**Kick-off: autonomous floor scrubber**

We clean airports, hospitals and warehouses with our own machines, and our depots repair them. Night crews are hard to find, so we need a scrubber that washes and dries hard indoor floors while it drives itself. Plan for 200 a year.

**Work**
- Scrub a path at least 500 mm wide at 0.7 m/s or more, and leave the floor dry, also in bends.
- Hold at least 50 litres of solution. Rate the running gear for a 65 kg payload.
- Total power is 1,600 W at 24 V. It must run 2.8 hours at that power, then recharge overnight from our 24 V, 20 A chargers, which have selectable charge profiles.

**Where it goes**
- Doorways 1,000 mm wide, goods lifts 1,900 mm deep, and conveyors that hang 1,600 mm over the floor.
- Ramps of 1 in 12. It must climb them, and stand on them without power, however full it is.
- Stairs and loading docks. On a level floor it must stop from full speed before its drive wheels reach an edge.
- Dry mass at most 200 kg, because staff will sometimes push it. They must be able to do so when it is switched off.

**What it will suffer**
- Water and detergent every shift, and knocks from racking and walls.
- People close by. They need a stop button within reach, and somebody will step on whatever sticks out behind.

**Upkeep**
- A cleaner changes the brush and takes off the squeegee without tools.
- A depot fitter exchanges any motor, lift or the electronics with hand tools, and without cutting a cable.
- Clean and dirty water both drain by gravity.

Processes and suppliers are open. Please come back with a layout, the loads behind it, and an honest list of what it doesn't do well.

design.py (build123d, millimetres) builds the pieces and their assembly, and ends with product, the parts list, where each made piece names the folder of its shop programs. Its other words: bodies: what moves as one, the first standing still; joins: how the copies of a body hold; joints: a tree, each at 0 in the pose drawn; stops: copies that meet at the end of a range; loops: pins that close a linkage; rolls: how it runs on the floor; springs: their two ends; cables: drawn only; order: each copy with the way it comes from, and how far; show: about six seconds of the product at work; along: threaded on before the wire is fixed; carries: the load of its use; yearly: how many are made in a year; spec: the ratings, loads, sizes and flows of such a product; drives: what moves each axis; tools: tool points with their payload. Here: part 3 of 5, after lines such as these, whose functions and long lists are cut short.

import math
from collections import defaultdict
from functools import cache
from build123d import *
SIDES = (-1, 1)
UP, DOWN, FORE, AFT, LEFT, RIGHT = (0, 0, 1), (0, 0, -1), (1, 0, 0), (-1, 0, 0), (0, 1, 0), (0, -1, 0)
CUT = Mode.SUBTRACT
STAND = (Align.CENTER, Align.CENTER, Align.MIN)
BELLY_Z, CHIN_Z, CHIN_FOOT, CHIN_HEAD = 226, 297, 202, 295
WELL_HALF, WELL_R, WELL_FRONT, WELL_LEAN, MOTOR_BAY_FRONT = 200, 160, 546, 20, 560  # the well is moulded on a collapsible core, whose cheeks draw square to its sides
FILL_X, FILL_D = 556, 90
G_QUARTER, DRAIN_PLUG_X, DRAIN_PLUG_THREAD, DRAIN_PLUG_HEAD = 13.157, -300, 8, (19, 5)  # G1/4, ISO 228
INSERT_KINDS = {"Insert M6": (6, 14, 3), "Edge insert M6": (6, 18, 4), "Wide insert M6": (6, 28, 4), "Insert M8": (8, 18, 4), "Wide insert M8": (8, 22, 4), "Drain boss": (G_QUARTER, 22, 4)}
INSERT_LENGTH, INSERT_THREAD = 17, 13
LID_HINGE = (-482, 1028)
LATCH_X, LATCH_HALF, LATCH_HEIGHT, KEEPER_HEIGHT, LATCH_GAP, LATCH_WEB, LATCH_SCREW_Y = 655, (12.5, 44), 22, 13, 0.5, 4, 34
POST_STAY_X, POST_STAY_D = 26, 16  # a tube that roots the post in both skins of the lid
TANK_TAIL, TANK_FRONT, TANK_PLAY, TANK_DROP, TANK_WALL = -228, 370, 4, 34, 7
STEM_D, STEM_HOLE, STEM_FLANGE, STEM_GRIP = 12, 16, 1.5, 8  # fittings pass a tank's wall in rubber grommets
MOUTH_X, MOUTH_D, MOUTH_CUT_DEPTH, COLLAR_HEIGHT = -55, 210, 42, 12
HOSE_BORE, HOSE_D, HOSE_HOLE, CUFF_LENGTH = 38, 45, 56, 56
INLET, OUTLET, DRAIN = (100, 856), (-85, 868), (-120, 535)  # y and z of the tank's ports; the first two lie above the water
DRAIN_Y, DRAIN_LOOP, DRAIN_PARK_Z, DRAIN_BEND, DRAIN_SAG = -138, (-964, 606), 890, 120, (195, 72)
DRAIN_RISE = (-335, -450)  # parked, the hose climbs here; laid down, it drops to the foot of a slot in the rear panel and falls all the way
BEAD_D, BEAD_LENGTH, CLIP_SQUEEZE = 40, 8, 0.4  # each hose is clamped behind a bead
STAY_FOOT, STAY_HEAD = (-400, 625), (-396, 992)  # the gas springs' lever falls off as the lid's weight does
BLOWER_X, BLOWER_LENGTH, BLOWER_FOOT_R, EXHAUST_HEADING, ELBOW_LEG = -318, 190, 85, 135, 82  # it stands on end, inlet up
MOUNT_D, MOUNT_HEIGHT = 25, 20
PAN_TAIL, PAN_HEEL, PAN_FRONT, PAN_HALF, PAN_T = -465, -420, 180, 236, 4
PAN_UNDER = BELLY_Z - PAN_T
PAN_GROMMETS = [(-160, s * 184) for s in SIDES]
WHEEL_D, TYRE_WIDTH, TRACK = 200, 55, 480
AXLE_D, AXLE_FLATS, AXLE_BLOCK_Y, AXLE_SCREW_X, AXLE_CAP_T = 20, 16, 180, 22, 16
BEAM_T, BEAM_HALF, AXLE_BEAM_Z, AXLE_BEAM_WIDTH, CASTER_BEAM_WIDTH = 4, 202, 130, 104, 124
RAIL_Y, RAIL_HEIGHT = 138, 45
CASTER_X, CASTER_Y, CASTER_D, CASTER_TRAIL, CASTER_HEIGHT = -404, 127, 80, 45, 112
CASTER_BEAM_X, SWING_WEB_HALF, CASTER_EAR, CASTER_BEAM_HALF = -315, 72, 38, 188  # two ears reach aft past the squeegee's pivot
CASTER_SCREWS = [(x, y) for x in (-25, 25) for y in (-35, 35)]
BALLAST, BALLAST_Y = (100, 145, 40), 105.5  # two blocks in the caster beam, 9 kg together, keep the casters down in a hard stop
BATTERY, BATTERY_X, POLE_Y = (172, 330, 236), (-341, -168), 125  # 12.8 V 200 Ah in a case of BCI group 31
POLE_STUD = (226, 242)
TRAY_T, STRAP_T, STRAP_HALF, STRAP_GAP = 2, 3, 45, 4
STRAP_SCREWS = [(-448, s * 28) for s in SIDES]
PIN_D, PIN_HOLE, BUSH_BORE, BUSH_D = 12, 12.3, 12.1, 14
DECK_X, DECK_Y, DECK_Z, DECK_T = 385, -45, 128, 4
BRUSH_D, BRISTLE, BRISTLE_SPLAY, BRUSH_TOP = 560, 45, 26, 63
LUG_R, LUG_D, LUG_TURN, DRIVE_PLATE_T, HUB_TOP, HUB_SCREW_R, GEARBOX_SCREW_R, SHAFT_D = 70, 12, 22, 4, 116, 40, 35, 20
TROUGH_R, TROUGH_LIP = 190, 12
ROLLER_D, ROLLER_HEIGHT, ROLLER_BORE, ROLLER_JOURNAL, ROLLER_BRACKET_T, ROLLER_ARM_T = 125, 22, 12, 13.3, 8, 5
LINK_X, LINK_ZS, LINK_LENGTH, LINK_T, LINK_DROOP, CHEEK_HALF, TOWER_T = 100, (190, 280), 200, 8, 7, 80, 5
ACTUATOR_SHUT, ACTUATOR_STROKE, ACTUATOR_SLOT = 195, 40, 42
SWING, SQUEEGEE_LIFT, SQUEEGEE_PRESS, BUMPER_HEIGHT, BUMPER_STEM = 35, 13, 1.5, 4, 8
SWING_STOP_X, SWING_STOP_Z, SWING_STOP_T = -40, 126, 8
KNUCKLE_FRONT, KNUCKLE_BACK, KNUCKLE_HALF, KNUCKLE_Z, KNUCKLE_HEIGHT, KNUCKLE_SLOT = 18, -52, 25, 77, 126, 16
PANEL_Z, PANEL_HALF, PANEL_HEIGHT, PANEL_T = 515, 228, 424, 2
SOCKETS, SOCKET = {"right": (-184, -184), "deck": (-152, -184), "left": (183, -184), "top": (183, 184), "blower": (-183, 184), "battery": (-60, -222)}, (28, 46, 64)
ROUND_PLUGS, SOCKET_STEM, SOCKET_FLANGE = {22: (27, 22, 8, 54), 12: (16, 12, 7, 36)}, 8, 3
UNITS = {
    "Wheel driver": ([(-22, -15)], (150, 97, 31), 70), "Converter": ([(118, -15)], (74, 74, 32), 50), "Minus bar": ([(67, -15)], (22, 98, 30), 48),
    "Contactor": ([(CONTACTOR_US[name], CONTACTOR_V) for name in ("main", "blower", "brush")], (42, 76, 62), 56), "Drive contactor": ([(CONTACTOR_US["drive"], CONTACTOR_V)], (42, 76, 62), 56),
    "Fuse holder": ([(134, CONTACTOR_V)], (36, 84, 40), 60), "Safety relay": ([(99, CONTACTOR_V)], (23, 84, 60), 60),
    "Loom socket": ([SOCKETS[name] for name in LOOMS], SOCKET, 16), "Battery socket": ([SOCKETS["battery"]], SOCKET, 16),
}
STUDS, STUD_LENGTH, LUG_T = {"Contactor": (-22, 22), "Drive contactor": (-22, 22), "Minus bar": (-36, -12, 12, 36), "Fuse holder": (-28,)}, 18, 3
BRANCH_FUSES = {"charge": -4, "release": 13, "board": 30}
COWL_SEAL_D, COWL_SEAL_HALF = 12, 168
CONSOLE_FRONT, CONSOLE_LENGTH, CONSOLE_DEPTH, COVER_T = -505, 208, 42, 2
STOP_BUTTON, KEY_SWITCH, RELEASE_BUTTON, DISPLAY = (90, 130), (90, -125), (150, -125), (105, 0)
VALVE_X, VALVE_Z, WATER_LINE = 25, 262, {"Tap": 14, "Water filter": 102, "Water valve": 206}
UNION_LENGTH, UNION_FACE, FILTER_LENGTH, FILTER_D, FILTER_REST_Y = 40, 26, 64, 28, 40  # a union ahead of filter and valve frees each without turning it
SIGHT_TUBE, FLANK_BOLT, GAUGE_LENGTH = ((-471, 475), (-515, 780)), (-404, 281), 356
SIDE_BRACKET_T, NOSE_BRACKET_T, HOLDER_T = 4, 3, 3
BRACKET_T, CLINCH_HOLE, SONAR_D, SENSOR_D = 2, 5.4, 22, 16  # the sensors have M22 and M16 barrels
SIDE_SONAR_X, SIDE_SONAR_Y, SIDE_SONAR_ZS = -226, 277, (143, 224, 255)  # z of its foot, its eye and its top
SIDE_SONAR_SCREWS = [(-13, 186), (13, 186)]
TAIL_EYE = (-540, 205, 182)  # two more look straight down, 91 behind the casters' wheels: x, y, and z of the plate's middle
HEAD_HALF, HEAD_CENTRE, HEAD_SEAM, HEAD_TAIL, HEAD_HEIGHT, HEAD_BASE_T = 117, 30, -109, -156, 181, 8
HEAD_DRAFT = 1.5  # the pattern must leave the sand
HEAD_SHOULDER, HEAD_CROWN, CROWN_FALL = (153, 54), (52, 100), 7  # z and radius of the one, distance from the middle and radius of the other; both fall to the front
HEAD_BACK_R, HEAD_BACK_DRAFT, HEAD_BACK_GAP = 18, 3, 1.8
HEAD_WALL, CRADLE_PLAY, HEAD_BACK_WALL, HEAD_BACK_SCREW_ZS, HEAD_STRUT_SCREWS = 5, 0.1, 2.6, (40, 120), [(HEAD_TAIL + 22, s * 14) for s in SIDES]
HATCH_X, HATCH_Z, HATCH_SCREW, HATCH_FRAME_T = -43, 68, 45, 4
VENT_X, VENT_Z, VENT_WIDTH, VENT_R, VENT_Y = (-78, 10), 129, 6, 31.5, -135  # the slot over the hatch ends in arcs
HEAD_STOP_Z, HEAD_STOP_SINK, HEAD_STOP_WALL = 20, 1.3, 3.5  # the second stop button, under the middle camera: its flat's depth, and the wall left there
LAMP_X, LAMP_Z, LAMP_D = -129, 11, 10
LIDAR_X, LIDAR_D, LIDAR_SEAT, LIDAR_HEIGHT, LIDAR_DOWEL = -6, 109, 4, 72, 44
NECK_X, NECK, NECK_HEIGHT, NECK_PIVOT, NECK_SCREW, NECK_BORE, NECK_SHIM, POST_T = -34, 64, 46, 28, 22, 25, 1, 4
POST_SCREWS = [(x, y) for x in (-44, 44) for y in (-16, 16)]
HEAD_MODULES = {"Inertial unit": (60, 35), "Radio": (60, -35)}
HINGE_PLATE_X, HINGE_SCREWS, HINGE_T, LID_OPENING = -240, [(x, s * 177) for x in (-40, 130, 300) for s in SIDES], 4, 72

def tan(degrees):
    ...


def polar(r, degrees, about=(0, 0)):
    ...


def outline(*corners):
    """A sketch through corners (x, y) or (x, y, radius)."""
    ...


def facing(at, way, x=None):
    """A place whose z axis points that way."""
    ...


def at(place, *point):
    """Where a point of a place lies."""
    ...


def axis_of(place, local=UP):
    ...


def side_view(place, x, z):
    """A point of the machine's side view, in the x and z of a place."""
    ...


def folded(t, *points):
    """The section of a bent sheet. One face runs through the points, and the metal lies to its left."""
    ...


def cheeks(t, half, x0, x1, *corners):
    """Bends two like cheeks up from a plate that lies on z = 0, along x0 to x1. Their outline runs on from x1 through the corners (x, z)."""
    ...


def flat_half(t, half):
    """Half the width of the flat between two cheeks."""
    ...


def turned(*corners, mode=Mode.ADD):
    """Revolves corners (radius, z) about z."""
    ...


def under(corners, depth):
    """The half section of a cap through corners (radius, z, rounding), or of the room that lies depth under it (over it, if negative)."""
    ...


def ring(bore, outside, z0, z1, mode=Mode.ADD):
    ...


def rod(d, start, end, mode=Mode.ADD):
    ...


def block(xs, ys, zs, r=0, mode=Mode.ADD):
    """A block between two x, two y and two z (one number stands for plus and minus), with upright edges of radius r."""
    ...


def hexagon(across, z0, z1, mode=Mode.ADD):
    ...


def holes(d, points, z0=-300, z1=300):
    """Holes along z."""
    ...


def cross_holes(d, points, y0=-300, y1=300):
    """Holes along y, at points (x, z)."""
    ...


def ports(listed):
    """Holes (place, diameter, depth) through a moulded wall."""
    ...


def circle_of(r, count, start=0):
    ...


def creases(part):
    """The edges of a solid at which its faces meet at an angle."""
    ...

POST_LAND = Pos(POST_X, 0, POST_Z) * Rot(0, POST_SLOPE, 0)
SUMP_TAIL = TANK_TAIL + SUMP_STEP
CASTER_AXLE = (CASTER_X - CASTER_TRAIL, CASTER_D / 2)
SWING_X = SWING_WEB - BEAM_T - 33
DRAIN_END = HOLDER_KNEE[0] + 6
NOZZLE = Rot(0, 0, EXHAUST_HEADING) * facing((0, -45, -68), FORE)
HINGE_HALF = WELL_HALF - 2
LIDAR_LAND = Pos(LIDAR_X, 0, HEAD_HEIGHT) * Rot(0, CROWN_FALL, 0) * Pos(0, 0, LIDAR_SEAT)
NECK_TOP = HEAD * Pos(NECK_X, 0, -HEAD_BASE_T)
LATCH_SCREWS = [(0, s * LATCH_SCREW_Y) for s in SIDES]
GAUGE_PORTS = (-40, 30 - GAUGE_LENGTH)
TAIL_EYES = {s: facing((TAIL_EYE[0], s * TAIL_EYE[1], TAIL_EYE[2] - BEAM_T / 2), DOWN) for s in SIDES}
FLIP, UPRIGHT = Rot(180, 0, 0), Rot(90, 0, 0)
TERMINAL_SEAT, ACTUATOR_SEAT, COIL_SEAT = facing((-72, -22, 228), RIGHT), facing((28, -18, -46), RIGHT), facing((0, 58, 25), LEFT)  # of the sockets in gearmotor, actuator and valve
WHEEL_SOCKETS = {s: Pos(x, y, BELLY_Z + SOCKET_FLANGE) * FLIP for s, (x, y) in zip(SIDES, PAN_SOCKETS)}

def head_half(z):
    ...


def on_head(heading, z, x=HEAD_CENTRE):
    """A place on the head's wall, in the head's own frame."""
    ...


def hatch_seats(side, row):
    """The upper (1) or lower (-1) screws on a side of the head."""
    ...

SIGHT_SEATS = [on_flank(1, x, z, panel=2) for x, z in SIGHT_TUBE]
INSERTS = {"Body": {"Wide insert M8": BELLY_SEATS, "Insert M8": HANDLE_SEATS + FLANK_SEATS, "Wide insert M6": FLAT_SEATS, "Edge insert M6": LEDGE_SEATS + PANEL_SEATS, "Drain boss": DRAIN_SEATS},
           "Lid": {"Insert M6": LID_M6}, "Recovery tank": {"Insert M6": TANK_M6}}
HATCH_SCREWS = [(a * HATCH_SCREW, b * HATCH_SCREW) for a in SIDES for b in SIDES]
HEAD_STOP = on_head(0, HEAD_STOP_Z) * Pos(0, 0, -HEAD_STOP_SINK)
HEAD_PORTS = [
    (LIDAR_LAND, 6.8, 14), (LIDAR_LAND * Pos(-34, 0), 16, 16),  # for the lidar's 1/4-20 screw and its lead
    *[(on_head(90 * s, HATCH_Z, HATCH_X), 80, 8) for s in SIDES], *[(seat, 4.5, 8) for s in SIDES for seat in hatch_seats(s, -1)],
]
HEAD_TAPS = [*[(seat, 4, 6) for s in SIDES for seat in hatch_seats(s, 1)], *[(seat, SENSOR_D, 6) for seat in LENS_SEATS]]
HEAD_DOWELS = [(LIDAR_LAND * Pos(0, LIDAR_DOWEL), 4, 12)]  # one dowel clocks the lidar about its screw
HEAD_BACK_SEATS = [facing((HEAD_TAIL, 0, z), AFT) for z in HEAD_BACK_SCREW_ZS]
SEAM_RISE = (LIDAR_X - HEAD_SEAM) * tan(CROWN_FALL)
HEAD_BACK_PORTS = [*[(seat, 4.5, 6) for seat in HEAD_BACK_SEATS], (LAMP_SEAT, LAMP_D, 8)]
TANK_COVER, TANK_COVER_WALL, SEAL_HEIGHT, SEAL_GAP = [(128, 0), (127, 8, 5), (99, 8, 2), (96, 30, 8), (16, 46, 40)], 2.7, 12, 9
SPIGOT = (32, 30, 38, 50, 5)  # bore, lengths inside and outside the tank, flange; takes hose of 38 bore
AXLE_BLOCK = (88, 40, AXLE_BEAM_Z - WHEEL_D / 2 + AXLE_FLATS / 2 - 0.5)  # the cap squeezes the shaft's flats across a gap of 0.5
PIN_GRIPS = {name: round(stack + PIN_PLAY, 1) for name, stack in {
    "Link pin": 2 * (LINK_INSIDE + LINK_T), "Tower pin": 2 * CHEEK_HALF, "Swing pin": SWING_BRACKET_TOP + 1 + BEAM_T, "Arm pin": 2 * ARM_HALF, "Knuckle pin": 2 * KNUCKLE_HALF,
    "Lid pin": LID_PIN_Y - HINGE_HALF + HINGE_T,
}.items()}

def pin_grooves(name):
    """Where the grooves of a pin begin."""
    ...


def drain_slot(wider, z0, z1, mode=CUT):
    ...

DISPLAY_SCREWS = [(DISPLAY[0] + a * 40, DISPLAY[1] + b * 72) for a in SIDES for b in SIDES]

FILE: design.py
def make_post_foot():
    half = NECK / 2 + NECK_SHIM + POST_T
    top = [side_view(POST_LAND, *at(NECK_TOP, x, 0, -5)[::2]) for x in (36, -36)]
    with BuildPart() as p:
        block(54, flat_half(POST_T, half), (0, POST_T), r=5)
        cheeks(POST_T, half, -36, 36, *[(*corner, 10) for corner in top])
        cross_holes(8.5, [side_view(POST_LAND, *at(NECK_TOP, 0, 0, -NECK_PIVOT)[::2])])
        holes(6.6, POST_SCREWS)
        holes(20, [(0, 0)])
        holes(POST_STAY_D + 0.3, [(POST_STAY_X, 0)])
    return p.part


NECK_SCREWS, NECK_THREAD = [(a * NECK_SCREW, b * NECK_SCREW) for a in SIDES for b in SIDES], 14


def make_neck():
    with BuildPart() as p:
        block(NECK / 2, NECK / 2, (-NECK_HEIGHT, 0))
        holes(NECK_BORE, [(0, 0)])
        cross_holes(8, [(0, -NECK_PIVOT)])
        holes(5, NECK_SCREWS, -NECK_THREAD)
        holes(4.2, NECK_SCREWS, -NECK_THREAD - 1.7)
    return p.part


MODULE_SCREWS = [(x + s * 26, y) for x, y in HEAD_MODULES.values() for s in SIDES]

def make_head_base():
    with BuildPart() as p:
        with BuildSketch():
            with Locations((HEAD_CENTRE, 0)):
                Circle(HEAD_HALF - 2)
                Rectangle(HEAD_CENTRE - HEAD_TAIL - 1, 2 * (HEAD_HALF - 2), align=(Align.MAX, Align.CENTER))
        extrude(amount=-HEAD_BASE_T)
        fillet(p.edges().filter_by(Axis.Z).group_by(Axis.X)[0], HEAD_BACK_R)
        holes(NECK_BORE, [(NECK_X, 0)])
        holes(5.5, [(NECK_X + x, y) for x, y in NECK_SCREWS])
        holes(4, HEAD_STRUT_SCREWS)
        holes(3, MODULE_SCREWS)
    return p.part


def make_head_cradle():  # the lower screws of hatch and computer hold the shell to its ears, which are bent to suit the casting
    _, y, z = at(on_head(90, HATCH_Z, HATCH_X), 0, 0, -HEAD_WALL - CRADLE_PLAY)
    toe, half = math.atan(tan(HEAD_DRAFT) * tan(CROWN_FALL)), HATCH_SCREW + 10
    root = Pos(HATCH_X, y + z * tan(HEAD_DRAFT)) * Rot(0, 0, -math.degrees(toe))
    feet = [at(root, s * half, -15, 0)[:2] for s in SIDES]
    with BuildPart() as p:
        extrude(root * (Plane.YZ * folded(BRACKET_T, (-15, 0), (0, 0), (-34 * tan(HEAD_DRAFT) * math.cos(toe), 34))), half, both=True)
        mirror(about=Plane.XZ)
        extrude(outline(*feet, *[(x, -y) for x, y in feet[::-1]]), BRACKET_T, dir=UP)
        holes(NECK_BORE + 8, [(NECK_X, 0)])
        holes(5.5, [(NECK_X + x, y) for x, y in NECK_SCREWS])
        holes(50, [(HATCH_X, s * 66) for s in SIDES])
        ports([(seat, CLINCH_HOLE, 10) for s in SIDES for seat in hatch_seats(s, -1)])
    return p.part


def make_head_strut():
    x = HEAD_TAIL + HEAD_BACK_WALL
    with BuildPart() as p:
        extrude(Plane.XZ * folded(BRACKET_T, (x, HEAD_BACK_SCREW_ZS[1] + 12), (x, 0), (x + 32, 0)), 24, both=True)
        holes(4.5, HEAD_STRUT_SCREWS)
        ports([(seat, CLINCH_HOLE, 8) for seat in HEAD_BACK_SEATS])
    return p.part


def head_profile(depth):
    """The corners of the head's half section under the lidar, from well under its rim."""
    return under([(head_half(-30), -30), (head_half(HEAD_SHOULDER[0]), *HEAD_SHOULDER), (HEAD_CROWN[0], HEAD_HEIGHT, HEAD_CROWN[1])], depth)


def head_section(x, depth, rise=0):
    side = head_profile(depth)[1:-1]
    return Plane.YZ.offset(x) * Pos(0, rise) * outline(*side, *[(-y, *rest) for y, *rest in side[::-1]])


@cache
def head_skin(depth=0):
    """The shell's outside, run on past its seam, or the room that lies depth under it."""
    with BuildPart() as level:
        extrude(head_section(HEAD_CENTRE, depth), HEAD_CENTRE - HEAD_TAIL, dir=AFT)
        revolve(Plane.YZ.offset(HEAD_CENTRE) * outline(*head_profile(depth)), Axis((HEAD_CENTRE, 0, 0), DOWN), 180)
    with BuildPart() as head:
        add(level.part.transform_geometry(Matrix([[1, 0, 0, 0], [0, 1, 0, 0], [-tan(CROWN_FALL), 0, 1, LIDAR_X * tan(CROWN_FALL)]])))  # raked, with its walls left upright
        split(bisect_by=Plane.XY)
    return head.part


def head_back_skin(depth=0):
    """The black back's outside, run on past the seam, or the room that lies depth under it."""
    with BuildPart() as back:
        loft([head_section(x, depth + (HEAD_SEAM - x) * tan(HEAD_BACK_DRAFT), SEAM_RISE) for x in (HEAD_SEAM + 6, HEAD_TAIL + depth)], ruled=True)
        fillet([e for e in back.faces().sort_by(Axis.X)[0].edges() if e.center().Z > 1], HEAD_BACK_R - depth)
        split(bisect_by=Plane.XY)
    return back.part


def head_casting():
    with BuildPart() as p:
        add(head_skin())
        with Locations(LIDAR_LAND * Pos(0, 0, -16)):
            Cone(LIDAR_D / 2 + 5, LIDAR_D / 2 + 1, 16, align=STAND)
        fillet([e for e in creases(p.part) if all(-16 < (q := Plane(LIDAR_LAND).to_local_coords(e @ t)).Z < -1 and q.length < 0.7 * LIDAR_D for t in (0, 1))], 3)
        add(head_skin(HEAD_WALL), mode=CUT)
        split(bisect_by=Plane.YZ.offset(HEAD_SEAM))
    return p.part


def make_head_shell():
    with BuildPart() as p:
        add(head_casting())
        with BuildSketch(Plane.XY.offset(VENT_Z)):
            with Locations((sum(VENT_X) / 2, VENT_Y)):
                SlotCenterToCenter(VENT_X[1] - VENT_X[0], 2 * VENT_R)
        extrude(amount=VENT_WIDTH, mode=CUT)
        ports(HEAD_PORTS + HEAD_TAPS + HEAD_DOWELS)
        back = -HEAD_STOP_WALL  # the stop button and its nut each get a flat seat on the round wall
        add(HEAD_STOP * make_stepped((0, back - 2), (17, back - 2), (17, back), (11.15, back), (11.15, 0), (16, 0), (16, 2), (0, 2)), mode=CUT)
    return p.part


def make_head_back():
    with BuildPart() as p:
        add(head_back_skin())
        add(head_back_skin(HEAD_BACK_WALL), mode=CUT)
        split(bisect_by=Plane.YZ.offset(HEAD_SEAM - HEAD_BACK_GAP), keep=Keep.BOTTOM)
        split(bisect_by=Plane.XY.offset(0.6))
        ports(HEAD_BACK_PORTS)
    return p.part


def make_hatch_frame():
    with BuildPart() as p:
        block(62, (-62, 58), (0, HATCH_FRAME_T), r=3)
        block(37, (-54, 42), 9, r=4, mode=CUT)
        holes(4.5, HATCH_SCREWS)
    return p.part


def make_hatch_plate():
    with BuildPart() as p:
        block(54, 54, (0, BRACKET_T), r=4)
        for x in (-19, 19):  # air goes in by these notches
            block((x - 13, x + 13), (-60, -38), 5, r=3, mode=CUT)
        holes(4.5, HATCH_SCREWS)
    return p.part


# ---------------------------------------------------------------- standard parts

CAP_HEADS = {3: (5.5, 2.5), 4: (7, 3), 5: (8.5, 4), 6: (10, 5), 8: (13, 6)}  # ISO 4762: head, key
BUTTON_HEADS = {3: (5.7, 2), 4: (7.6, 2.5), 5: (9.5, 3), 6: (10.5, 4), 8: (14, 5)}  # ISO 7380


def shank(d, length):
    return (0, -length), (0.4 * d, -length), (d / 2, 0.1 * d - length), (d / 2, 0)


def make_cap_screw(d, length):
    head, key = CAP_HEADS[d]
    with BuildPart() as p:
        turned(*shank(d, length), (head / 2, 0), (head / 2, 0.9 * d), (0.45 * head, d), (0, d))
        hexagon(key, 0.45 * d, d, CUT)
    return p.part


def make_button_screw(d, length):
    head, key = BUTTON_HEADS[d]
    with BuildPart() as p:
        turned(*shank(d, length), (head / 2, 0), (head / 2, 0.08 * d), (0.45 * head, 0.22 * d), (0.23 * head, 0.55 * d), (0, 0.55 * d))
        hexagon(key, 0.22 * d, d, CUT)
    return p.part


def make_dowel():
    return make_stepped((0, 0), (1.7, 0), (2, 0.6), (2, 9.4), (1.7, 10), (0, 10))


def make_ring(bore, outside, length):
    with BuildPart() as p:
        ring(bore, outside, 0, length)
    return p.part


def make_nut(d, across, height):
    with BuildPart() as p:
        hexagon(across, 0, height)
        holes(d, [(0, 0)])
    return p.part


def make_stepped(*corners):
    """A round part from its corners (radius, z)."""
    with BuildPart() as p:
        turned(*corners)
    return p.part


def make_plug(head, height, d, length):
    return make_stepped((0, -length), (d / 2 - 0.8, -length), (d / 2, 0.8 - length), (d / 2, 0), (head / 2, 0), (head / 2, height / 2), (head / 2 - height / 2, height), (0, height))


def barb(x=0, y=0):
    """A stem that snaps through a tank grommet."""
    r, grip = STEM_D / 2, STEM_FLANGE + STEM_GRIP + 0.3
    section = Plane.XZ * outline((0, 0), (0, -grip - 5), (r - 0.8, -grip - 5), (r + 0.5, -grip - 0.5), (r + 0.5, -grip), (r, -grip), (r, 0))
    revolve(Pos(x, y) * section, Axis((x, y, 0), UP))


def make_tank_grommet():  # drawn free: its 2.6 mm wall is squeezed to 2
    bore, r = STEM_D / 2 - 0.4, STEM_HOLE / 2 + 0.2
    return make_stepped((bore, -STEM_GRIP), (r - 0.6, -STEM_GRIP), (r, 0.6 - STEM_GRIP), (r, 0), (10, 0), (10, STEM_FLANGE), (bore, STEM_FLANGE))


def make_lock_nut():
    with BuildPart() as p:
        hexagon(10, 0, 5.2)
        turned((0, 5.2), (4.7, 5.2), (4, 7), (0, 7))
        holes(6, [(0, 0)])
    return p.part


def make_battery_pad():  # drawn free: the strap squeezes it by a third
    with BuildPart() as p:
        block(150, 20, (-1.5 * STRAP_GAP, 0))
    return p.part


def make_clip():
    with BuildPart() as p:
        ring(9, 18.5, 0, 1.1)
        block((0, 10), 3.8, 2, mode=CUT)
    return p.part


def make_insert(d, hole, cone):  # a shut HDPE boss round a brass thread. Its cone is spin-welded into the wall, as the mould takes no inserts
    r = hole / 2
    return make_stepped((0, -INSERT_LENGTH), (r - 1, -INSERT_LENGTH), (r, 1 - INSERT_LENGTH), (r, -cone), (r + cone, 0), (d / 2, 0), (d / 2, -INSERT_THREAD), (0, -INSERT_THREAD))


def make_drain_boss():  # an open HDPE boss round a brass thread, spin-welded like the inserts
    d, hole, cone = INSERT_KINDS["Drain boss"]
    r, length = hole / 2, DRAIN_PLUG_THREAD
    return make_stepped((d / 2, -length), (r - 1, -length), (r, 1 - length), (r, -cone), (r + cone, 0), (d / 2, 0))


def make_drain_plug():  # the sealing ring under its head is left undrawn
    head, height = DRAIN_PLUG_HEAD
    with BuildPart() as p:
        turned(*shank(G_QUARTER, DRAIN_PLUG_THREAD), (head / 2, 0), (head / 2, height, 1), (0, height))
        hexagon(6, 0, height, CUT)
    return p.part


def make_bush(length):
    return make_stepped((BUSH_BORE / 2, 1 - length), (BUSH_D / 2 - 0.3, 1 - length), (BUSH_D / 2 + 0.03, 1.5 - length), (BUSH_D / 2 + 0.03, 0), (10, 0), (10, 1), (BUSH_BORE / 2, 1))


def make_clinch_nut():
    return make_stepped((2, -0.9), (2.7, -0.9), (2.7, 0), (3.95, 0), (3.95, 2), (2, 2))


def make_grommet(bore, hole, t):
    r = hole / 2
    return make_stepped((bore / 2, -t - 2), (r, -t - 2), (r + 1, -t - 1), (r + 1, -t), (r, -t), (r, 0), (r + 1.5, 0), (r + 1.5, 2), (bore / 2, 2))


def make_key():
    with BuildPart() as p:
        with BuildSketch():
            SlotOverall(32, 5.98)
        extrude(amount=6)
    return p.part


def star(d, z0, z1):
    """The lobed grip of a knob."""
    ring(0, d, z0, z1)
    holes(0.3 * d, circle_of(0.54 * d, 6), z0, z1)


def make_bar_knob():
    with BuildPart() as p:
        turned(*shank(8, 16), (11, 0), (11, 34), (20, 46), (0, 46))
        star(58, 46, 66)
    return p.part


def make_height_knob():
    with BuildPart() as p:
        turned((0, 0), (10, 0), (10, 26), (18, 36), (0, 36))
        star(56, 36, 50)
        holes(8, [(0, 0)], 0, 32)
    return p.part


# ---------------------------------------------------------------- bought units: wheels and drives


def socket_hole(seat, d):
    ports([(seat, d, SOCKET_STEM + 2)])


def make_round_socket(d):
    across, mouth, grip, _ = ROUND_PLUGS[d]
    with BuildPart() as p:
        ring(0, d, -SOCKET_STEM, mouth)
        hexagon(across, 0, SOCKET_FLANGE)
        holes(d - 4, [(0, 0)], mouth - grip - 1)
        block((d / 2 - 3, d / 2 - 1.5), 0.9, (mouth - grip - 1, mouth))  # its key
    return p.part


def make_round_plug(d):  # drawn as it sits on its socket; its coupling ring is left on it
    across, mouth, grip, end = ROUND_PLUGS[d]
    r, nose = across / 2, d / 2 - 2.1
    with BuildPart() as p:
        turned((0, mouth - grip), (nose - 0.5, mouth - grip), (nose, mouth - grip + 0.5), (nose, mouth), (d / 2, mouth), (d / 2, mouth - grip), (r, mouth - grip),
               (r, mouth + 4), (r - 2, mouth + 5), (r - 2, end - 8), (r / 2, end), (0, end))
        block((nose - 1.1, nose + 1), 1, (0, mouth), mode=CUT)
    return p.part


def make_hub_stator():  # shaft, spider and wound core; the leads leave through the bore
    with BuildPart() as p:
        turned((0, -88), (9, -88), (AXLE_D / 2, -87), (AXLE_D / 2, -11), (13, -11), (13, -3), (44, -3), (44, -15), (66, -15), (66, 15), (44, 15), (44, 3), (13, 3), (13, 11), (AXLE_D / 2, 11), (AXLE_D / 2, 23), (0, 23))
        with PolarLocations(61, 27):
            Box(14, 3, 40, mode=CUT)
        for s in SIDES:
            block(12, (s * AXLE_FLATS / 2, s * 12), (-80.1, -39.9), mode=CUT)
        holes(10, [(0, 0)], -90, -5)
    return p.part


def make_hub_rotor():
    with BuildPart() as p:
        turned((0, 33), (52, 33), (54, 35), (62, 35, 10), (69, 27.5), (80, 27.5), (80, 24), (76, 24), (76, -22), (71, -22), (71, 20), (26, 20), (26, 11), (21, 11), (21, 23), (18, 23), (18, 26), (0, 26))
        for x, y in circle_of(75, 6):  # the heads of its cover's screws
            add(Pos(x, y, 27.5) * make_button_screw(4, 2))
    return p.part


def make_hub_cover():
    return make_stepped((16, -30), (26, -30), (30, -27.5), (80, -27.5), (80, -24), (76, -24), (76, -22), (26, -22), (26, -11), (21, -11), (21, -23), (16, -23))


def make_tyre():
    half = TYRE_WIDTH / 2
    return make_stepped((76, -24), (80, -24), (80, -half), (WHEEL_D / 2, -half, 11), (WHEEL_D / 2, half, 11), (80, half), (80, 24), (76, 24))


def make_caster_plate():
    with BuildPart() as p:
        block(35, 47, (-3, 0), r=8)
        turned((0, -3), (28, -3), (28, -9), (7, -9), (7, -16.2), (14, -16.2), (14, -19), (0, -19))
        holes(6.6, CASTER_SCREWS)
    return p.part


def make_caster_fork():
    z = CASTER_D / 2 - CASTER_HEIGHT
    with BuildPart() as p:
        ring(14.1, 60, -16.1, -9)
        for s in SIDES:
            extrude(Plane.XZ.offset(-s * 16) * outline((22, -16), (-22, -16), (-CASTER_TRAIL - 13, z + 8, 10), (-CASTER_TRAIL - 8, z - 12, 8), (-CASTER_TRAIL + 14, z - 10, 8), (22, -30, 8)), 3, dir=(0, s, 0))
            rod(15, (-CASTER_TRAIL, s * 19, z), (-CASTER_TRAIL, s * 24, z))
        rod(10, (-CASTER_TRAIL, -19, z), (-CASTER_TRAIL, 19, z))
    return p.part


def make_small_wheel(d, width, bore, hub):
    r, half = d / 2, width / 2
    side = [(bore / 2, hub / 2), (0.25 * r + 2, hub / 2), (0.35 * r + 2, half - 3), (0.65 * r, half - 3), (0.7 * r, half), (r - 3, half), (r, half - 3)]
    return make_stepped(*side, *[(x, -z) for x, z in side[::-1]])


ROLLER_EDGE, ROLLER_RECESS, ROLLER_WEB = 5, 24, ROLLER_JOURNAL - 0.8
ROLLER_HOLES = 6, circle_of(32, 4, 45)


def make_roller():
    with BuildPart() as p:
        Cylinder(ROLLER_D / 2, ROLLER_HEIGHT, align=STAND)
        fillet(p.edges().filter_by(GeomType.CIRCLE), ROLLER_EDGE)
        holes(ROLLER_BORE, [(0, 0)])
        holes(ROLLER_RECESS, [(0, 0)], ROLLER_WEB)
    return p.part


def make_squeegee_roller():
    with BuildPart() as p:
        add(make_roller())
        holes(*ROLLER_HOLES)
    return p.part


def make_tail_wheel_fork():
    with BuildPart() as p:
        extrude(Plane.YZ * folded(2, (12, -8), (12, 31), (-12, 31), (-12, -8)), 10, both=True)
        rod(6, (0, -12, 0), (0, 12, 0))
        ring(0, 8, 31, 108)
    return p.part


def make_gearmotor():
    with BuildPart() as p:
        turned((12.6, -3), (20.5, -3), (21, -2.5), (21, 0), (65, 0), (65, 52), (57, 62), (57, 70), (55, 70), (55, 235), (57, 235), (57, 262), (48, 270), (0, 270),
               (0, 40.2), (20.2, 40.2), (20.2, 24), (12.6, 24))
        block((-92, -50), 22, (205, 250), r=4)  # terminal box
        socket_hole(TERMINAL_SEAT, 22)
        holes(8, circle_of(GEARBOX_SCREW_R, 4, 45), 0, 18)
    return p.part


SHAFT_END, KEY_SEAT = BRUSH_TOP + 0.5 - DECK_Z - DECK_T, facing((SHAFT_D / 2 - 3.5, 0, -42), FORE, UP)  # from the gearbox's face


def make_gearmotor_shaft():
    shoulder = HUB_TOP - DECK_Z - DECK_T
    with BuildPart() as p:
        turned((0, SHAFT_END), (9, SHAFT_END), (9.98, SHAFT_END + 1), (9.98, shoulder), (12.55, shoulder), (12.55, 24.05), (20.15, 24.05), (20.15, 40.15), (0, 40.15))
        add(KEY_SEAT * make_key(), mode=CUT)
        holes(8, [(0, 0)], SHAFT_END, SHAFT_END + 20)
    return p.part


def make_brush():  # each tuft of bristles is one prism
    tuft = lambda r, angle, z: Wire.make_polygon([(*polar(8.5, angle + 60 * k, polar(r, angle)), z) for k in range(6)])
    r = BRUSH_D / 2
    rings = [(r - 11, r + BRISTLE_SPLAY - 8.5, 88), (212, 220, 52), (160, 164, 36), (108, 110, 24)]  # radius at the root and at the floor, tufts
    with BuildPart() as p:
        turned((50, BRISTLE), (r, BRISTLE), (r, BRISTLE + 10), (TROUGH_R + 10, BRUSH_TOP), (TROUGH_R - TROUGH_LIP, BRUSH_TOP), (TROUGH_R - TROUGH_LIP, BRUSH_TOP - 2), (TROUGH_R, BRUSH_TOP - 3),
               (TROUGH_R, BRISTLE + 8), (110, BRISTLE + 8), (100, BRUSH_TOP), (50, BRUSH_TOP))
        add([Solid.extrude(Face(tuft(root, 360 * k / count, BRISTLE)), (*polar(tip - root, 360 * k / count), -BRISTLE)) for root, tip, count in rings for k in range(count)])
        holes(12, circle_of(TROUGH_R - 5, 24), 0, BRISTLE + 12)  # the water gathers under the trough's lip, and falls through these
        for x, y in circle_of(LUG_R, 3):
            rod(12, (x, y, BRUSH_TOP), (x, y, BRUSH_TOP + DRIVE_PLATE_T + 0.2))
            rod(22, (x, y, BRUSH_TOP + DRIVE_PLATE_T + 0.2), (x, y, BRUSH_TOP + DRIVE_PLATE_T + 5))
    return p.part


def make_actuator_case():  # hangs from its rear eye
    with BuildPart() as p:
        rod(24, (0, -7.8, 0), (0, 7.8, 0))
        block(9, 7.8, (-33, 0))
        block((-18, 56), 18, (-60, -33), r=14)
        ring(0, 30, -140, -60)
        rod(36, (36, 0, -60), (36, 0, -132))
        cross_holes(BUSH_BORE, [(0, 0)])
        ring(0, 24, -132, -132 + 8 + ACTUATOR_STROKE, CUT)
        ring(0, 20.1, -141, -131, CUT)
        socket_hole(ACTUATOR_SEAT, 12)
    return p.part


def make_actuator_rod():  # its origin is the lifting end of its slot
    nut = ACTUATOR_SHUT + ACTUATOR_STROKE - 132
    with BuildPart() as p:
        with BuildSketch(Plane.XZ):
            with Locations((0, ACTUATOR_SLOT / 2)):
                SlotCenterToCenter(ACTUATOR_SLOT, 24, rotation=90)
                SlotCenterToCenter(ACTUATOR_SLOT, BUSH_BORE, rotation=90, mode=CUT)
        extrude(amount=7.8, both=True)
        ring(0, 20, ACTUATOR_SLOT + 9, nut)
        ring(0, 23.9, nut, nut + 8)
    return p.part


def stay_length(opening):
    arm = complex(STAY_HEAD[0] - LID_HINGE[0], STAY_HEAD[1] - LID_HINGE[1]) * complex(*polar(1, opening))
    return abs(complex(*LID_HINGE) + arm - complex(*STAY_FOOT))


def make_stay_tube():
    with BuildPart() as p:
        rod(18, (0, -6.3, 0), (0, 6.3, 0))
        block(4, 4, (0, 16))
        ring(0, 18, 15, 215)
        cross_holes(10, [(0, 0)])
        ring(0, 15, 35, 205, CUT)
        ring(0, 8.1, 200, 216, CUT)
    return p.part


def make_stay_rod():  # its piston meets the end of the tube when the lid is fully open
    piston = 205 - stay_length(LID_OPENING)
    with BuildPart() as p:
        rod(18, (0, -6.3, 0), (0, 6.3, 0))
        ring(0, 8, piston, 0)
        ring(0, 14.9, piston - 10, piston)
        cross_holes(10, [(0, 0)])
    return p.part


# ---------------------------------------------------------------- bought units: water and air


def make_blower():  # its origin is the middle of its inlet's face
    with BuildPart() as p:
        turned((0, -BLOWER_LENGTH), (42, -BLOWER_LENGTH), (50, -180), (50, -100), (72.5, -90), (72.5, -8), (64, 0), (19, 0), (19, 28), (18, 30), (0, 30))
        rod(HOSE_BORE, at(NOZZLE, 0, 0, 0), at(NOZZLE, 0, 0, 110))
        extrude(Pos(0, 0, -BLOWER_LENGTH) * outline(*[(x, y, 12) for x, y in circle_of(BLOWER_FOOT_R + 24, 3, 60)]), 4, dir=UP)
        holes(6.6, circle_of(BLOWER_FOOT_R, 3, 60))
        turned((0, 31), (16, 31), (16, -10), (68, -10), (68, -86), (0, -86), mode=CUT)
        rod(32, at(NOZZLE, 0, 0, 0), at(NOZZLE, 0, 0, 111), CUT)
    return p.part


def hose(bend, *corners):
    """A rubber hose of 38 bore through corners."""
    with BuildPart() as p:
        with BuildLine() as path:
            FilletPolyline(*corners, radius=bend)
        with BuildSketch(Plane(path.line @ 0, z_dir=path.line % 0)):
            Circle(HOSE_D / 2)
            Circle(HOSE_BORE / 2, mode=CUT)
        sweep()
    return p.part


def make_blower_coupling():
    return hose(HOSE_D, (ELBOW_LEG, 0, 0), (0, 0, 0), (0, 0, -ELBOW_LEG))


def make_rubber_mount():
    with BuildPart() as p:
        ring(0, MOUNT_D, 0, MOUNT_HEIGHT)
        holes(6, [(0, 0)], 0, 9)
        holes(6, [(0, 0)], MOUNT_HEIGHT - 9)
    return p.part


FLOAT_X, FLOAT_SEAT, FLOAT_FLOOR, FLOAT_D, FLOAT_DRAIN = 90, -22, -114, 54, 20  # from the tank's outlet
STUB_X, SLEEVE_LENGTH = SPIGOT[1] + 2, 44  # basket and float cage push into rubber sleeves, and pull out by hand


def make_float_cage():  # its windows look away from the inlet
    with BuildPart() as p:
        for wall, mode in ((3, Mode.ADD), (0, CUT)):
            rod(SPIGOT[0] + 2 * wall, (STUB_X, 0, 0), (FLOAT_X, 0, 0), mode)
            rod(36 + 2 * wall, (FLOAT_X, 0, FLOAT_SEAT - 2), (FLOAT_X, 0, 17 + wall), mode)
            rod(FLOAT_D + 6 + 2 * wall, (FLOAT_X, 0, FLOAT_FLOOR - wall), (FLOAT_X, 0, FLOAT_SEAT + wall / 2), mode)
        holes(FLOAT_DRAIN, [(FLOAT_X, 0)], FLOAT_FLOOR - 4, FLOAT_FLOOR + 1)
        with Locations((FLOAT_X, 0, (FLOAT_FLOOR + FLOAT_SEAT) / 2)):
            with PolarLocations(31, 4, 202.5, 180):
                Box(10, 18, 84, mode=CUT)
    return p.part


def make_float_ball():
    with BuildPart() as p:
        Sphere(FLOAT_D / 2)
    return p.part


def make_debris_basket():  # its hood turns the jet down through the slotted floor; air and emptied dirt leave on the side away from the float
    with BuildPart() as p:
        block((56, 176), 32, (-62, 22), r=10)
        rod(HOSE_BORE, (STUB_X, 0, 0), (57, 0, 0))
        block((58, 174), 30, (-60, 20), r=8, mode=CUT)
        rod(SPIGOT[0], (0, 0, 0), (60, 0, 0), CUT)
        block((68, 140), (0, 40), (-26, 20), mode=CUT)
        for x in range(68, 165, 8):
            block((x - 2, x + 2), 24, (-63, -59), mode=CUT)
    return p.part


def make_tank_seal():  # an edge trim with a hollow sponge bulb, which the vacuum squeezes by a quarter; drawn free and solid
    r = MOUTH_D / 2
    return make_stepped((r - 4, -TANK_WALL - 2), (r + 2, -TANK_WALL - 2), (r + 2, -TANK_WALL), (r, -TANK_WALL), (r, 0), (r + 14, 0), (r + 14, SEAL_HEIGHT, 4), (r - 4, SEAL_HEIGHT, 4))


def make_cowl_seal():  # an edge trim whose hollow sponge bulb lies against the shut lid; drawn free and solid
    with BuildPart() as p:
        block((-3, 9), COWL_SEAL_HALF, COVER_T / 2 + 2)
        rod(COWL_SEAL_D, (-1 - COWL_SEAL_D / 2, -COWL_SEAL_HALF, 0), (-1 - COWL_SEAL_D / 2, COWL_SEAL_HALF, 0))
        block((0, 10), WELL_HALF, COVER_T / 2 - 0.2, mode=CUT)
    return p.part


def make_fill_strainer():
    r = FILL_D / 2 - 0.3
    with BuildPart() as p:
        turned((0, -60), (r - 22, -60), (r, -7), (r, 0), (r + 3, 0), (r + 3, 2), (r - 2, 2), (r - 2, -7), (r - 23.5, -58), (0, -58))
        for y in range(-12, 13, 6):
            block(14, (y - 1, y + 1), (-61, -57), mode=CUT)
    return p.part


def make_drain_hose():
    (y, z), (x, low) = DRAIN, DRAIN_LOOP
    return hose(DRAIN_BEND, (SUMP_TAIL - 6, y, z), (DRAIN_RISE[0], y, z), (DRAIN_RISE[1], DRAIN_Y, low), (x, DRAIN_Y, low),
                (x, DRAIN_Y, DRAIN_PARK_Z - DRAIN_SAG[1]), (x + DRAIN_SAG[0], DRAIN_Y, DRAIN_PARK_Z), (DRAIN_END, DRAIN_Y, DRAIN_PARK_Z))


def make_slot_trim():
    with BuildPart() as p:
        drain_slot(2, -PANEL_T - 1, 1, Mode.ADD)
        drain_slot(3, -PANEL_T, 0)
        drain_slot(0, -PANEL_T, 0, Mode.ADD)
        drain_slot(-1, -5, 5)
    return p.part


def make_hose_cuff():  # stretched over a 38 mm spigot
    return make_stepped((HOSE_BORE / 2 - 1, 0), (23, 0), (23, 28), (26, 32), (26, CUFF_LENGTH), (HOSE_D / 2 + 0.2, CUFF_LENGTH), (HOSE_D / 2 + 0.2, 34), (HOSE_BORE / 2 - 1, 34))


def make_hose_clip():  # drawn tight
    with BuildPart() as p:
        ring(HOSE_D - 2 * CLIP_SQUEEZE, HOSE_D + 1, 0, 9)
        block(9, (HOSE_D / 2 + 0.2, HOSE_D / 2 + 8), (0, 9))
    return p.part


def make_level_gauge():
    with BuildPart() as p:
        extrude(outline((-31, -GAUGE_LENGTH, 6), (31, -GAUGE_LENGTH, 6), (31, 0, 30), (-31, 0, 30)), 12, dir=UP)
        chamfer(p.edges().group_by(Axis.Z)[-1], 3)
        extrude(outline((-26, -140, 10), (26, -140, 10), (26, -5, 25), (-26, -5, 25)), 22, dir=UP)  # the cap over its scale
        fillet(p.edges().group_by(Axis.Z)[-1], 8)
        for v in GAUGE_PORTS:
            barb(0, v)
            rod(7, (0, v, 6), (0, v, -16), CUT)
        rod(8, (0, GAUGE_PORTS[0] + 5, 6), (0, GAUGE_PORTS[1] - 5, 6), CUT)
        for k in range(17):  # the ticks of its scale
            block((-22, 4 if k % 4 == 0 else -8), (14 - GAUGE_LENGTH + 12 * k, 17 - GAUGE_LENGTH + 12 * k), (11.2, 13), mode=CUT)
    return p.part


def make_sight_tube():
    length = (SIGHT_SEATS[1].position - SIGHT_SEATS[0].position).length
    with BuildPart() as p:
        rod(13, (0, 0, 9), (length, 0, 9))
        for x in (0, length):
            block((x - 16, x + 16), 14, (0, 18), r=6)
            barb(x)
            rod(7, (x, 0, 9), (x, 0, -16), CUT)
        rod(9, (-5, 0, 9), (length + 5, 0, 9), CUT)
    return p.part


G_HALF, G_UNION = 20.955, 26.441  # G1/2 and G3/4, ISO 228


def make_outlet_boss():
    return make_stepped((6, -7), (13, -7), (14, -6), (14, 0), (19, 0), (19, 4), (15, 5), (15, 14), (G_HALF / 2, 14), (G_HALF / 2, 0), (6, 0))


def fitting(nipple, length):
    """The body of an in-line fitting, with its nipple below z = 0."""
    ring(0, nipple, -12, 0)
    hexagon(27, 0, length)


def make_union_tail():
    with BuildPart() as p:
        fitting(G_HALF, 6)
        ring(0, 18, 6, UNION_FACE - 3)
        ring(0, 23.5, UNION_FACE - 3, UNION_FACE)
        holes(12, [(0, 0)])
    return p.part


def make_union_nut():  # turned by hand
    with BuildPart() as p:
        star(42, UNION_FACE - 6, UNION_LENGTH - 2)
        holes(18.4, [(0, 0)])
        holes(G_UNION, [(0, 0)], UNION_FACE - 3)
    return p.part


def make_tap():
    with BuildPart() as p:
        fitting(G_HALF, 48)
        rod(12, (0, 0, 18), (0, 26, 18))
        block(6, (26, 30), (8, 46))
        holes(12, [(0, 0)])
        holes(G_HALF, [(0, 0)], 34)
    return p.part


def make_water_filter():
    with BuildPart() as p:
        ring(0, G_UNION, -12, 0)
        ring(0, FILTER_D, 0, FILTER_LENGTH)
        rod(42, (0, 8, 26), (0, 75, 26))
        holes(12, [(0, 0)])
        rod(34, (0, 16, 26), (0, 71, 26), CUT)
        rod(10, (0, 0, 26), (0, 17, 26), CUT)
        holes(G_HALF, [(0, 0)], FILTER_LENGTH - 14)
    return p.part


def make_filter_rest():  # drawn free: the filter presses it down by 1
    r, height = BUMPER_STEM / 2 + 0.25, VALVE_Z - FILTER_D / 2 - BELLY_Z + 1
    return make_stepped((0, -8), (r - 0.8, -8), (r, -7), (r, 0), (8, 0), (6, height), (0, height))


def make_water_valve():
    with BuildPart() as p:
        fitting(G_UNION, 50)
        ring(0, 13, 50, 72)
        block(16, (13, 58), (8, 42), r=4)
        holes(9, [(0, 0)])
        socket_hole(COIL_SEAT, 12)
    return p.part


def make_water_elbow():
    with BuildPart() as p:
        turned((0, -14), (7, -14), (8, -12), (8, 0), (12, 0), (12, 4), (8, 5), (8, 9), (0, 9))
        hexagon(26, 9, 28)
        rod(13, (0, 0, 19), (-36, 0, 19))
        holes(10, [(0, 0)], -20, 25)
        rod(9, (0, 0, 19), (-37, 0, 19), CUT)
    return p.part


def make_level_switch():
    with BuildPart() as p:
        turned((0, -28), (5, -28), (5, 0), (12, 0), (12, 5), (5, 7), (5, 14), (0, 14))
        barb()
    return p.part


# ---------------------------------------------------------------- bought units: electrics and sensors


def make_battery():
    (length, width, height), (foot, tip) = BATTERY, POLE_STUD
    with BuildPart() as p:
        block(length / 2, width / 2, (0, height), r=6)
        for s in SIDES:
            block(length, (s * (POLE_Y - 25), s * 170), (foot - 4, height), mode=CUT)
            rod(18, (0, s * POLE_Y, foot - 4), (0, s * POLE_Y, foot))
            rod(8, (0, s * POLE_Y, foot), (0, s * POLE_Y, tip))  # M8 terminal
    return p.part


def make_cable_lug():
    with BuildPart() as p:
        ring(8.4, 17, 0, LUG_T)
        block((6, 18), 5, (0, LUG_T))
        rod(11, (16, 0, 4), (36, 0, 4))
    return p.part


def make_main_fuse():  # it is bolted straight on the plus pole
    with BuildPart() as p:
        add(make_cable_lug())
        rod(11, (36, 0, 4), (43, 0, 4))
        block((42, 90), 13, (-3, 18), r=4)
    return p.part


def make_terminal_boot():  # stretched over the pole's nut
    with BuildPart() as p:
        ring(0, 26, -3.5, 20)
        block((0, 41), 8.5, (-3.5, 13))
        turned((0, -4), (9.5, -4), (9.5, LUG_T), (6.4, LUG_T + 1), (6.4, 17), (0, 17), mode=CUT)
        block((8, 42), 5.7, (-4, LUG_T + 0.2), mode=CUT)
        block((15, 42), 5.7, (-4, 10), mode=CUT)
    return p.part


def make_unit(name, fins=0):
    """A boxed unit of the rear panel, with two tapped holes in its back"""
    _, (width, length, height), pitch = UNITS[name]
    top = height - (STUD_LENGTH if name in STUDS else 10)
    with BuildPart() as p:
        block(width / 2, length / 2, (0, top), r=3)
        for k in range(fins):
            x = (k - (fins - 1) / 2) * 9
            block((x - 1.2, x + 1.2), length / 2 - 16, (top, height))
        for v in STUDS.get(name, ()):
            rod(8, (0, v, top), (0, v, height))
            add(Pos(0, v, top + 2 * LUG_T) * make_nut(7, 13, 6.8))
        for s in () if name in STUDS else SIDES:
            block(width / 2 - 3, (s * (length / 2 - 12), s * (length / 2 - 2)), (top, height))  # plug-in terminal strips
        holes(4, [(0, s * pitch / 2) for s in SIDES], 0, 9)
    return p.part


def make_drive_contactor():  # its precharge resistor lies across its studs
    top = UNITS["Drive contactor"][1][2] - STUD_LENGTH
    with BuildPart() as p:
        add(make_unit("Drive contactor"))
        block(14, 6, (top, top + 10))
        block(2, STUDS["Drive contactor"], (top, top + 1))
    return p.part


def make_fuse_holder():
    with BuildPart() as p:
        add(make_unit("Fuse holder"))
        for v in BRANCH_FUSES.values():
            block(14, (v - 5, v + 5), (10, UNITS["Fuse holder"][1][2]), r=2)
    return p.part

def make_socket():  # its mouth looks along -y
    width, length, height = SOCKET
    with BuildPart() as p:
        block(width / 2, length / 2, (0, height), r=3)
        block(width / 2 - 3, (-length, 12 - length / 2), (12, height - 4), mode=CUT)
        holes(4, [(0, s * UNITS["Loom socket"][2] / 2) for s in SIDES], 0, 9)
    return p.part


def make_hood():  # the plug in such a socket; its cables enter from the side
    width, length, height = SOCKET
    with BuildPart() as p:
        block(width / 2, (-1.5 * length, -length / 2), (8, height), r=3)
        block(width / 2 - 3, (-length, 11 - length / 2), (12, height - 4))
    return p.part


def make_latch_block(height, hole):  # the lid's switch, or its keeper
    with BuildPart() as p:
        block(*LATCH_HALF, (0, height), r=4)
        holes(hole, LATCH_SCREWS)
        holes(hole + 5, LATCH_SCREWS, LATCH_WEB)
    return p.part


def make_release_button():
    return make_stepped((0, -40), (10, -40), (10, -14), (11, -14), (11, 0), (15, 0), (14, 9), (11, 9), (11, 7), (0, 7))


def make_stop_button():
    return make_stepped((0, -48), (10, -48), (10, -14), (11, -14), (11, 0), (15, 0), (15, 8), (9, 9), (9, 15), (20, 16), (20, 22), (12, 27), (0, 28))


def make_key_switch():
    with BuildPart() as p:
        turned((0, -40), (10, -40), (10, -14), (11, -14), (11, 0), (15, 0), (13, 6), (0, 6))
        block(5, 1, (2, 7), mode=CUT)
    return p.part


def make_breaker():
    return make_stepped((0, -40), (10, -40), (10, -14), (11, -14), (11, 0), (14, 0), (13, 4), (5, 5), (4, 12), (0, 12))


def make_charge_socket():
    with BuildPart() as p:
        turned((0, -28), (10, -28), (10, -14), (11, -14), (11, 0), (16, 0), (15, 5), (0, 5))
        holes(3, circle_of(5, 3, 90), -8)
    return p.part


def make_display():
    with BuildPart() as p:
        block(48, 80, (0, 4), r=6)
        block(39, 61, (-28, 0), r=3)
        block(34, 56, (3.4, 5), mode=CUT)
        holes(4.5, [(x - DISPLAY[0], y - DISPLAY[1]) for x, y in DISPLAY_SCREWS])
    return p.part


def make_eye(d, length):
    """A threaded sensor with a rim and a sunk face."""
    r = d / 2
    return make_stepped((0, -length), (r - 1, -length), (r, 1 - length), (r, 0), (r + 2, 0), (r + 1.5, 2), (r - 2, 2), (r - 3, 0.8), (0, 0.8))


def make_computer():  # z points out of the head's left side
    with BuildPart() as p:
        block(62, 58, (0, 3), r=4)
        block(30, 30, (-48, 0), r=10)
        with Locations((0, 0, 3)), GridLocations(6.8, 0, 12, 1):
            Box(2.5, 112, 12, align=STAND)
        holes(4.5, HATCH_SCREWS)
    return p.part


def make_module(height):
    with BuildPart() as p:
        block(31, 20, (0, 2), r=3)
        block(21, 20, (2, height), r=2)
        holes(3.4, [(-26, 0), (26, 0)])
    return p.part


def make_lamp():
    r = LAMP_D / 2
    return make_stepped((0, -16), (r - 0.6, -16), (r - 0.6, -8), (r + 0.4, -3.4), (r, -3.4), (r, 0.1), (8, 0.1), (8, 9, 7), (0, 9))


def make_lidar_body():
    r = LIDAR_D / 2
    with BuildPart() as p:
        turned((0, 0), (r, 0), (r, 10), (10, 10), (10, LIDAR_HEIGHT - 12), (r, LIDAR_HEIGHT - 12), (r, LIDAR_HEIGHT - 3, 4), (r - 20, LIDAR_HEIGHT), (0, LIDAR_HEIGHT))
        holes(6.35, [(0, 0)], 0, 11)
        holes(4, [(0, s * LIDAR_DOWEL) for s in SIDES], 0, 6)
    return p.part


def make_lidar_screw():
    with BuildPart() as p:
        turned(*shank(6.35, 19), (7, 0), (7, 1.5), (4.8, 2), (4.8, 6), (0, 6))
        hexagon(4.8, 3, 7, CUT)
    return p.part


def make_flank_bolt():
    with BuildPart() as p:
        turned(*shank(8, 12), (18, 0), (17, 2), (0, 2))
        hexagon(13, 2, 7.5)
    return p.part


# ---------------------------------------------------------------- where each copy sits, in the order of assembly

PLACES, BODIES, JOINS = defaultdict(list), defaultdict(list), []


class Bench:
    """A group of pieces that is built up step by step."""

    def __init__(self, name, body="frame"):
        self.name, self.body, self.steps = name, body, []

    def copy(self, piece, place, body=None):
        PLACES[piece].append(place)
        BODIES[body or self.body].append(name := f"{piece}-{len(PLACES[piece])}")
        return name

    def step(self, names, way, travel):
        """The way is a direction, or a list of straight moves from the place outward."""
        coming = {"path": way} if isinstance(way, list) else {"from": way, "travel": travel}
        self.steps.append({"put": names, **(coming if self.steps else {})})

    def put(self, piece, place=Pos(), way=None, travel=60, body=None, **joins):
        """One copy. Unless a way is given, it comes in along its own z."""
        name = self.copy(piece, place, body)
        self.step([name], way or axis_of(place), travel)
        JOINS.extend([name, other, kind] for kind, other in joins.items())
        return name

    def unit(self, parts, way, travel=60):
        """The parts (piece, place, body) of one bought unit."""
        names = [self.copy(*part) for part in parts]
        self.step(names, way, travel)
        return names

    def screws(self, piece, seats, over=0, washer=None, body=None, reach=None):
        """Screws through a thickness over their seats. Those inside the well are brought in from the rear, by way of reach (x, z)."""
        for seat in seats:
            if washer:
                self.put(washer, seat * Pos(0, 0, over), travel=5, body=body)
            travel, (x, _, z) = float(piece.split("x")[-1]) + 1, at(seat, 0, 0, 0)
            way = reach and [axis_of(seat, (0, 0, travel + 8)), (reach[0] - x, 0, reach[1] - z), (-400, 0, 0)]
            self.put(piece, seat * Pos(0, 0, over + (WASHERS[washer][2] if washer else 0)), way, travel, body)

    def bulkhead(self, piece, seat, wall, length, nut="Panel nut M22"):
        """A threaded barrel through a wall, with its nut behind."""
        self.put(piece, seat)
        self.put(nut, seat * Pos(0, 0, -wall) * FLIP, travel=length)

    def moulding(self, piece, place=Pos(), **joins):
        """A rotomoulded piece with its inserts."""
        name = self.put(piece, place, **joins)
        for kind, seats in INSERTS[piece].items():
            for seat in seats:
                self.put(kind, seat, travel=40, weld=name)
        return name

    def pin(self, piece, end, body=None, **joins):
        self.put(piece, end, travel=PIN_GRIPS[piece] + 6, body=body, **joins)
        for z in pin_grooves(piece):
            self.put("Clip", end * Pos(0, 0, z + 0.05), axis_of(end, AFT), 16, body)

    def take(self, group, way, travel=60):
        self.steps.append({"group": group.name, "steps": group.steps})
        self.step(["@" + group.name], way, travel)


def across(point, y, side=1):
    """A place at a point (x, z) of the side view, with z to one side."""
    return facing((point[0], y, point[1]), (0, side, 0))


def stay_nut(point, side):
    return across(point, side * (HINGE_HALF - HINGE_T), -side)


WASHERS = {"Washer M6": (6.4, 12, 1.6), "Washer M8": (8.4, 16, 1.6), "Hub washer": (8.4, 28, 3), "Neck shim": (8.4, 34, NECK_SHIM)}
HAND = {-1: "right", 1: "left"}

# ---- 1. The frame is welded, and gets its wheels and casters
line = Bench("scrubber")
pan = line.put("Frame pan", Pos(0, 0, BELLY_Z))
bench = Bench("axle beam")
axle_beam = bench.put("Axle beam", Pos(0, 0, AXLE_BEAM_Z), weld=pan)
for a in SIDES:
    for b in SIDES:
        bench.put("Weld nut", Pos(a * AXLE_SCREW_X, b * AXLE_BLOCK_Y, AXLE_BEAM_Z + BEAM_T), weld=axle_beam)
line.take(bench, DOWN)
bench = Bench("caster beam")
caster_beam = bench.put("Caster beam", Pos(CASTER_BEAM_X, 0, CASTER_HEIGHT), weld=pan)
for s in SIDES:
    for x, y in CASTER_SCREWS:
        bench.put("Weld nut M6", Pos(CASTER_X + x, s * CASTER_Y + y, CASTER_HEIGHT + BEAM_T), weld=caster_beam)
    bench.put("Swing stop", Pos(SWING_X, 0, SWING_STOP_Z) * Rot(90 - 90 * s, 0, 0), AFT, weld=caster_beam)
    bench.put("Ballast", Pos(CASTER_BEAM_X, s * BALLAST_Y, CASTER_HEIGHT + BEAM_T), weld=caster_beam)
    bench.put("Tail sensor plate", Pos(0, 0, TAIL_EYE[2]) * Rot(90 - 90 * s, 0, 0), (0, s, 0), weld=caster_beam)
line.take(bench, DOWN)
for s in SIDES:
    rail = line.put("Frame rail", Pos(0, s * RAIL_Y + BEAM_T / 2, PAN_UNDER) * UPRIGHT, DOWN, weld=pan)
    JOINS.extend([rail, other, "weld"] for other in (axle_beam, caster_beam))
    for x, y in SIDE_SONAR_SCREWS:
        line.put("Weld nut M6", Pos(SIDE_SONAR_X + x, s * y, BELLY_Z), weld=pan)
for x, y in STRAP_SCREWS:
    line.put("Weld nut M6", Pos(x, y, PAN_UNDER) * FLIP, weld=pan)
line.put("Swing bracket", Pos(SWING_X, 0, KNUCKLE_Z), AFT, weld=caster_beam)
for y in (TOWER_T - CHEEK_HALF, CHEEK_HALF):
    tower = line.put("Lift tower", Pos(LINK_X, DECK_Y + y, BELLY_Z) * UPRIGHT, UP, 90, weld=pan)
    JOINS.append([tower, axle_beam, "weld"])
tray = line.put("Battery tray", Pos(sum(BATTERY_X) / 2, 0, BELLY_Z), weld=pan)
for x, y in PAN_GROMMETS:
    line.put("Grommet", Pos(x, y, BELLY_Z), snap=pan)
line.put("Filter rest", Pos(VALVE_X, FILTER_REST_Y, BELLY_Z), press=pan)
for s, hand in HAND.items():
    hub, wheel = across((0, WHEEL_D / 2), s * TRACK / 2, s), f"{hand} wheel"
    line.put("Axle block", Pos(0, s * AXLE_BLOCK_Y, AXLE_BEAM_Z - AXLE_BLOCK[2]), DOWN)
    line.unit([
        ("Hub stator", hub), ("Hub encoder", hub * Pos(0, 0, 3)), ("Hub rotor", hub, wheel), ("Hub cover", hub, wheel), ("Tyre", hub, wheel),
        ("Hub magnets", hub * Pos(0, 0, -15), wheel), ("Hub encoder ring", hub * Pos(0, 0, 8), wheel), ("Hub seal", hub * Pos(0, 0, -30), wheel),
        ("Hub bearing", hub * Pos(0, 0, 11), wheel), ("Hub bearing", hub * Pos(0, 0, -23), wheel),
    ], DOWN)
    cap = Pos(0, s * AXLE_BLOCK_Y, (WHEEL_D - AXLE_FLATS) / 2) * FLIP
    line.put("Axle cap", cap)
    line.screws("Cap screw M8x65", [cap * Pos(a * AXLE_SCREW_X, 0) for a in SIDES], AXLE_CAP_T)
    line.put("Wheel socket", WHEEL_SOCKETS[s], UP)
    line.put("Panel nut M22", WHEEL_SOCKETS[s] * Pos(0, 0, SOCKET_FLANGE + PAN_T))
    line.put("Motor plug", WHEEL_SOCKETS[s])
    swivel = Pos(CASTER_X, s * CASTER_Y, CASTER_HEIGHT)
    line.unit([("Caster plate", swivel), ("Caster fork", swivel, f"{hand} caster"), ("Caster wheel", across(CASTER_AXLE, s * CASTER_Y), f"{hand} caster wheel")], DOWN)
    line.screws("Screw M6x12", [swivel * Pos(x, y) * FLIP for x, y in CASTER_SCREWS], 3)
    line.put("Side sonar bracket", Pos(SIDE_SONAR_X, 0) * Rot(0, 0, 90 - 90 * s), DOWN)
    line.screws("Screw M6x16", [Pos(SIDE_SONAR_X + x, s * y, PAN_UNDER) * FLIP for x, y in SIDE_SONAR_SCREWS], SIDE_BRACKET_T, "Washer M6")
    line.bulkhead("Sonar", across((SIDE_SONAR_X, SIDE_SONAR_ZS[1]), s * SIDE_SONAR_Y, s), SIDE_BRACKET_T, 17)
    line.bulkhead("Drop sensor", TAIL_EYES[s], BEAM_T, 25, "Panel nut M16")
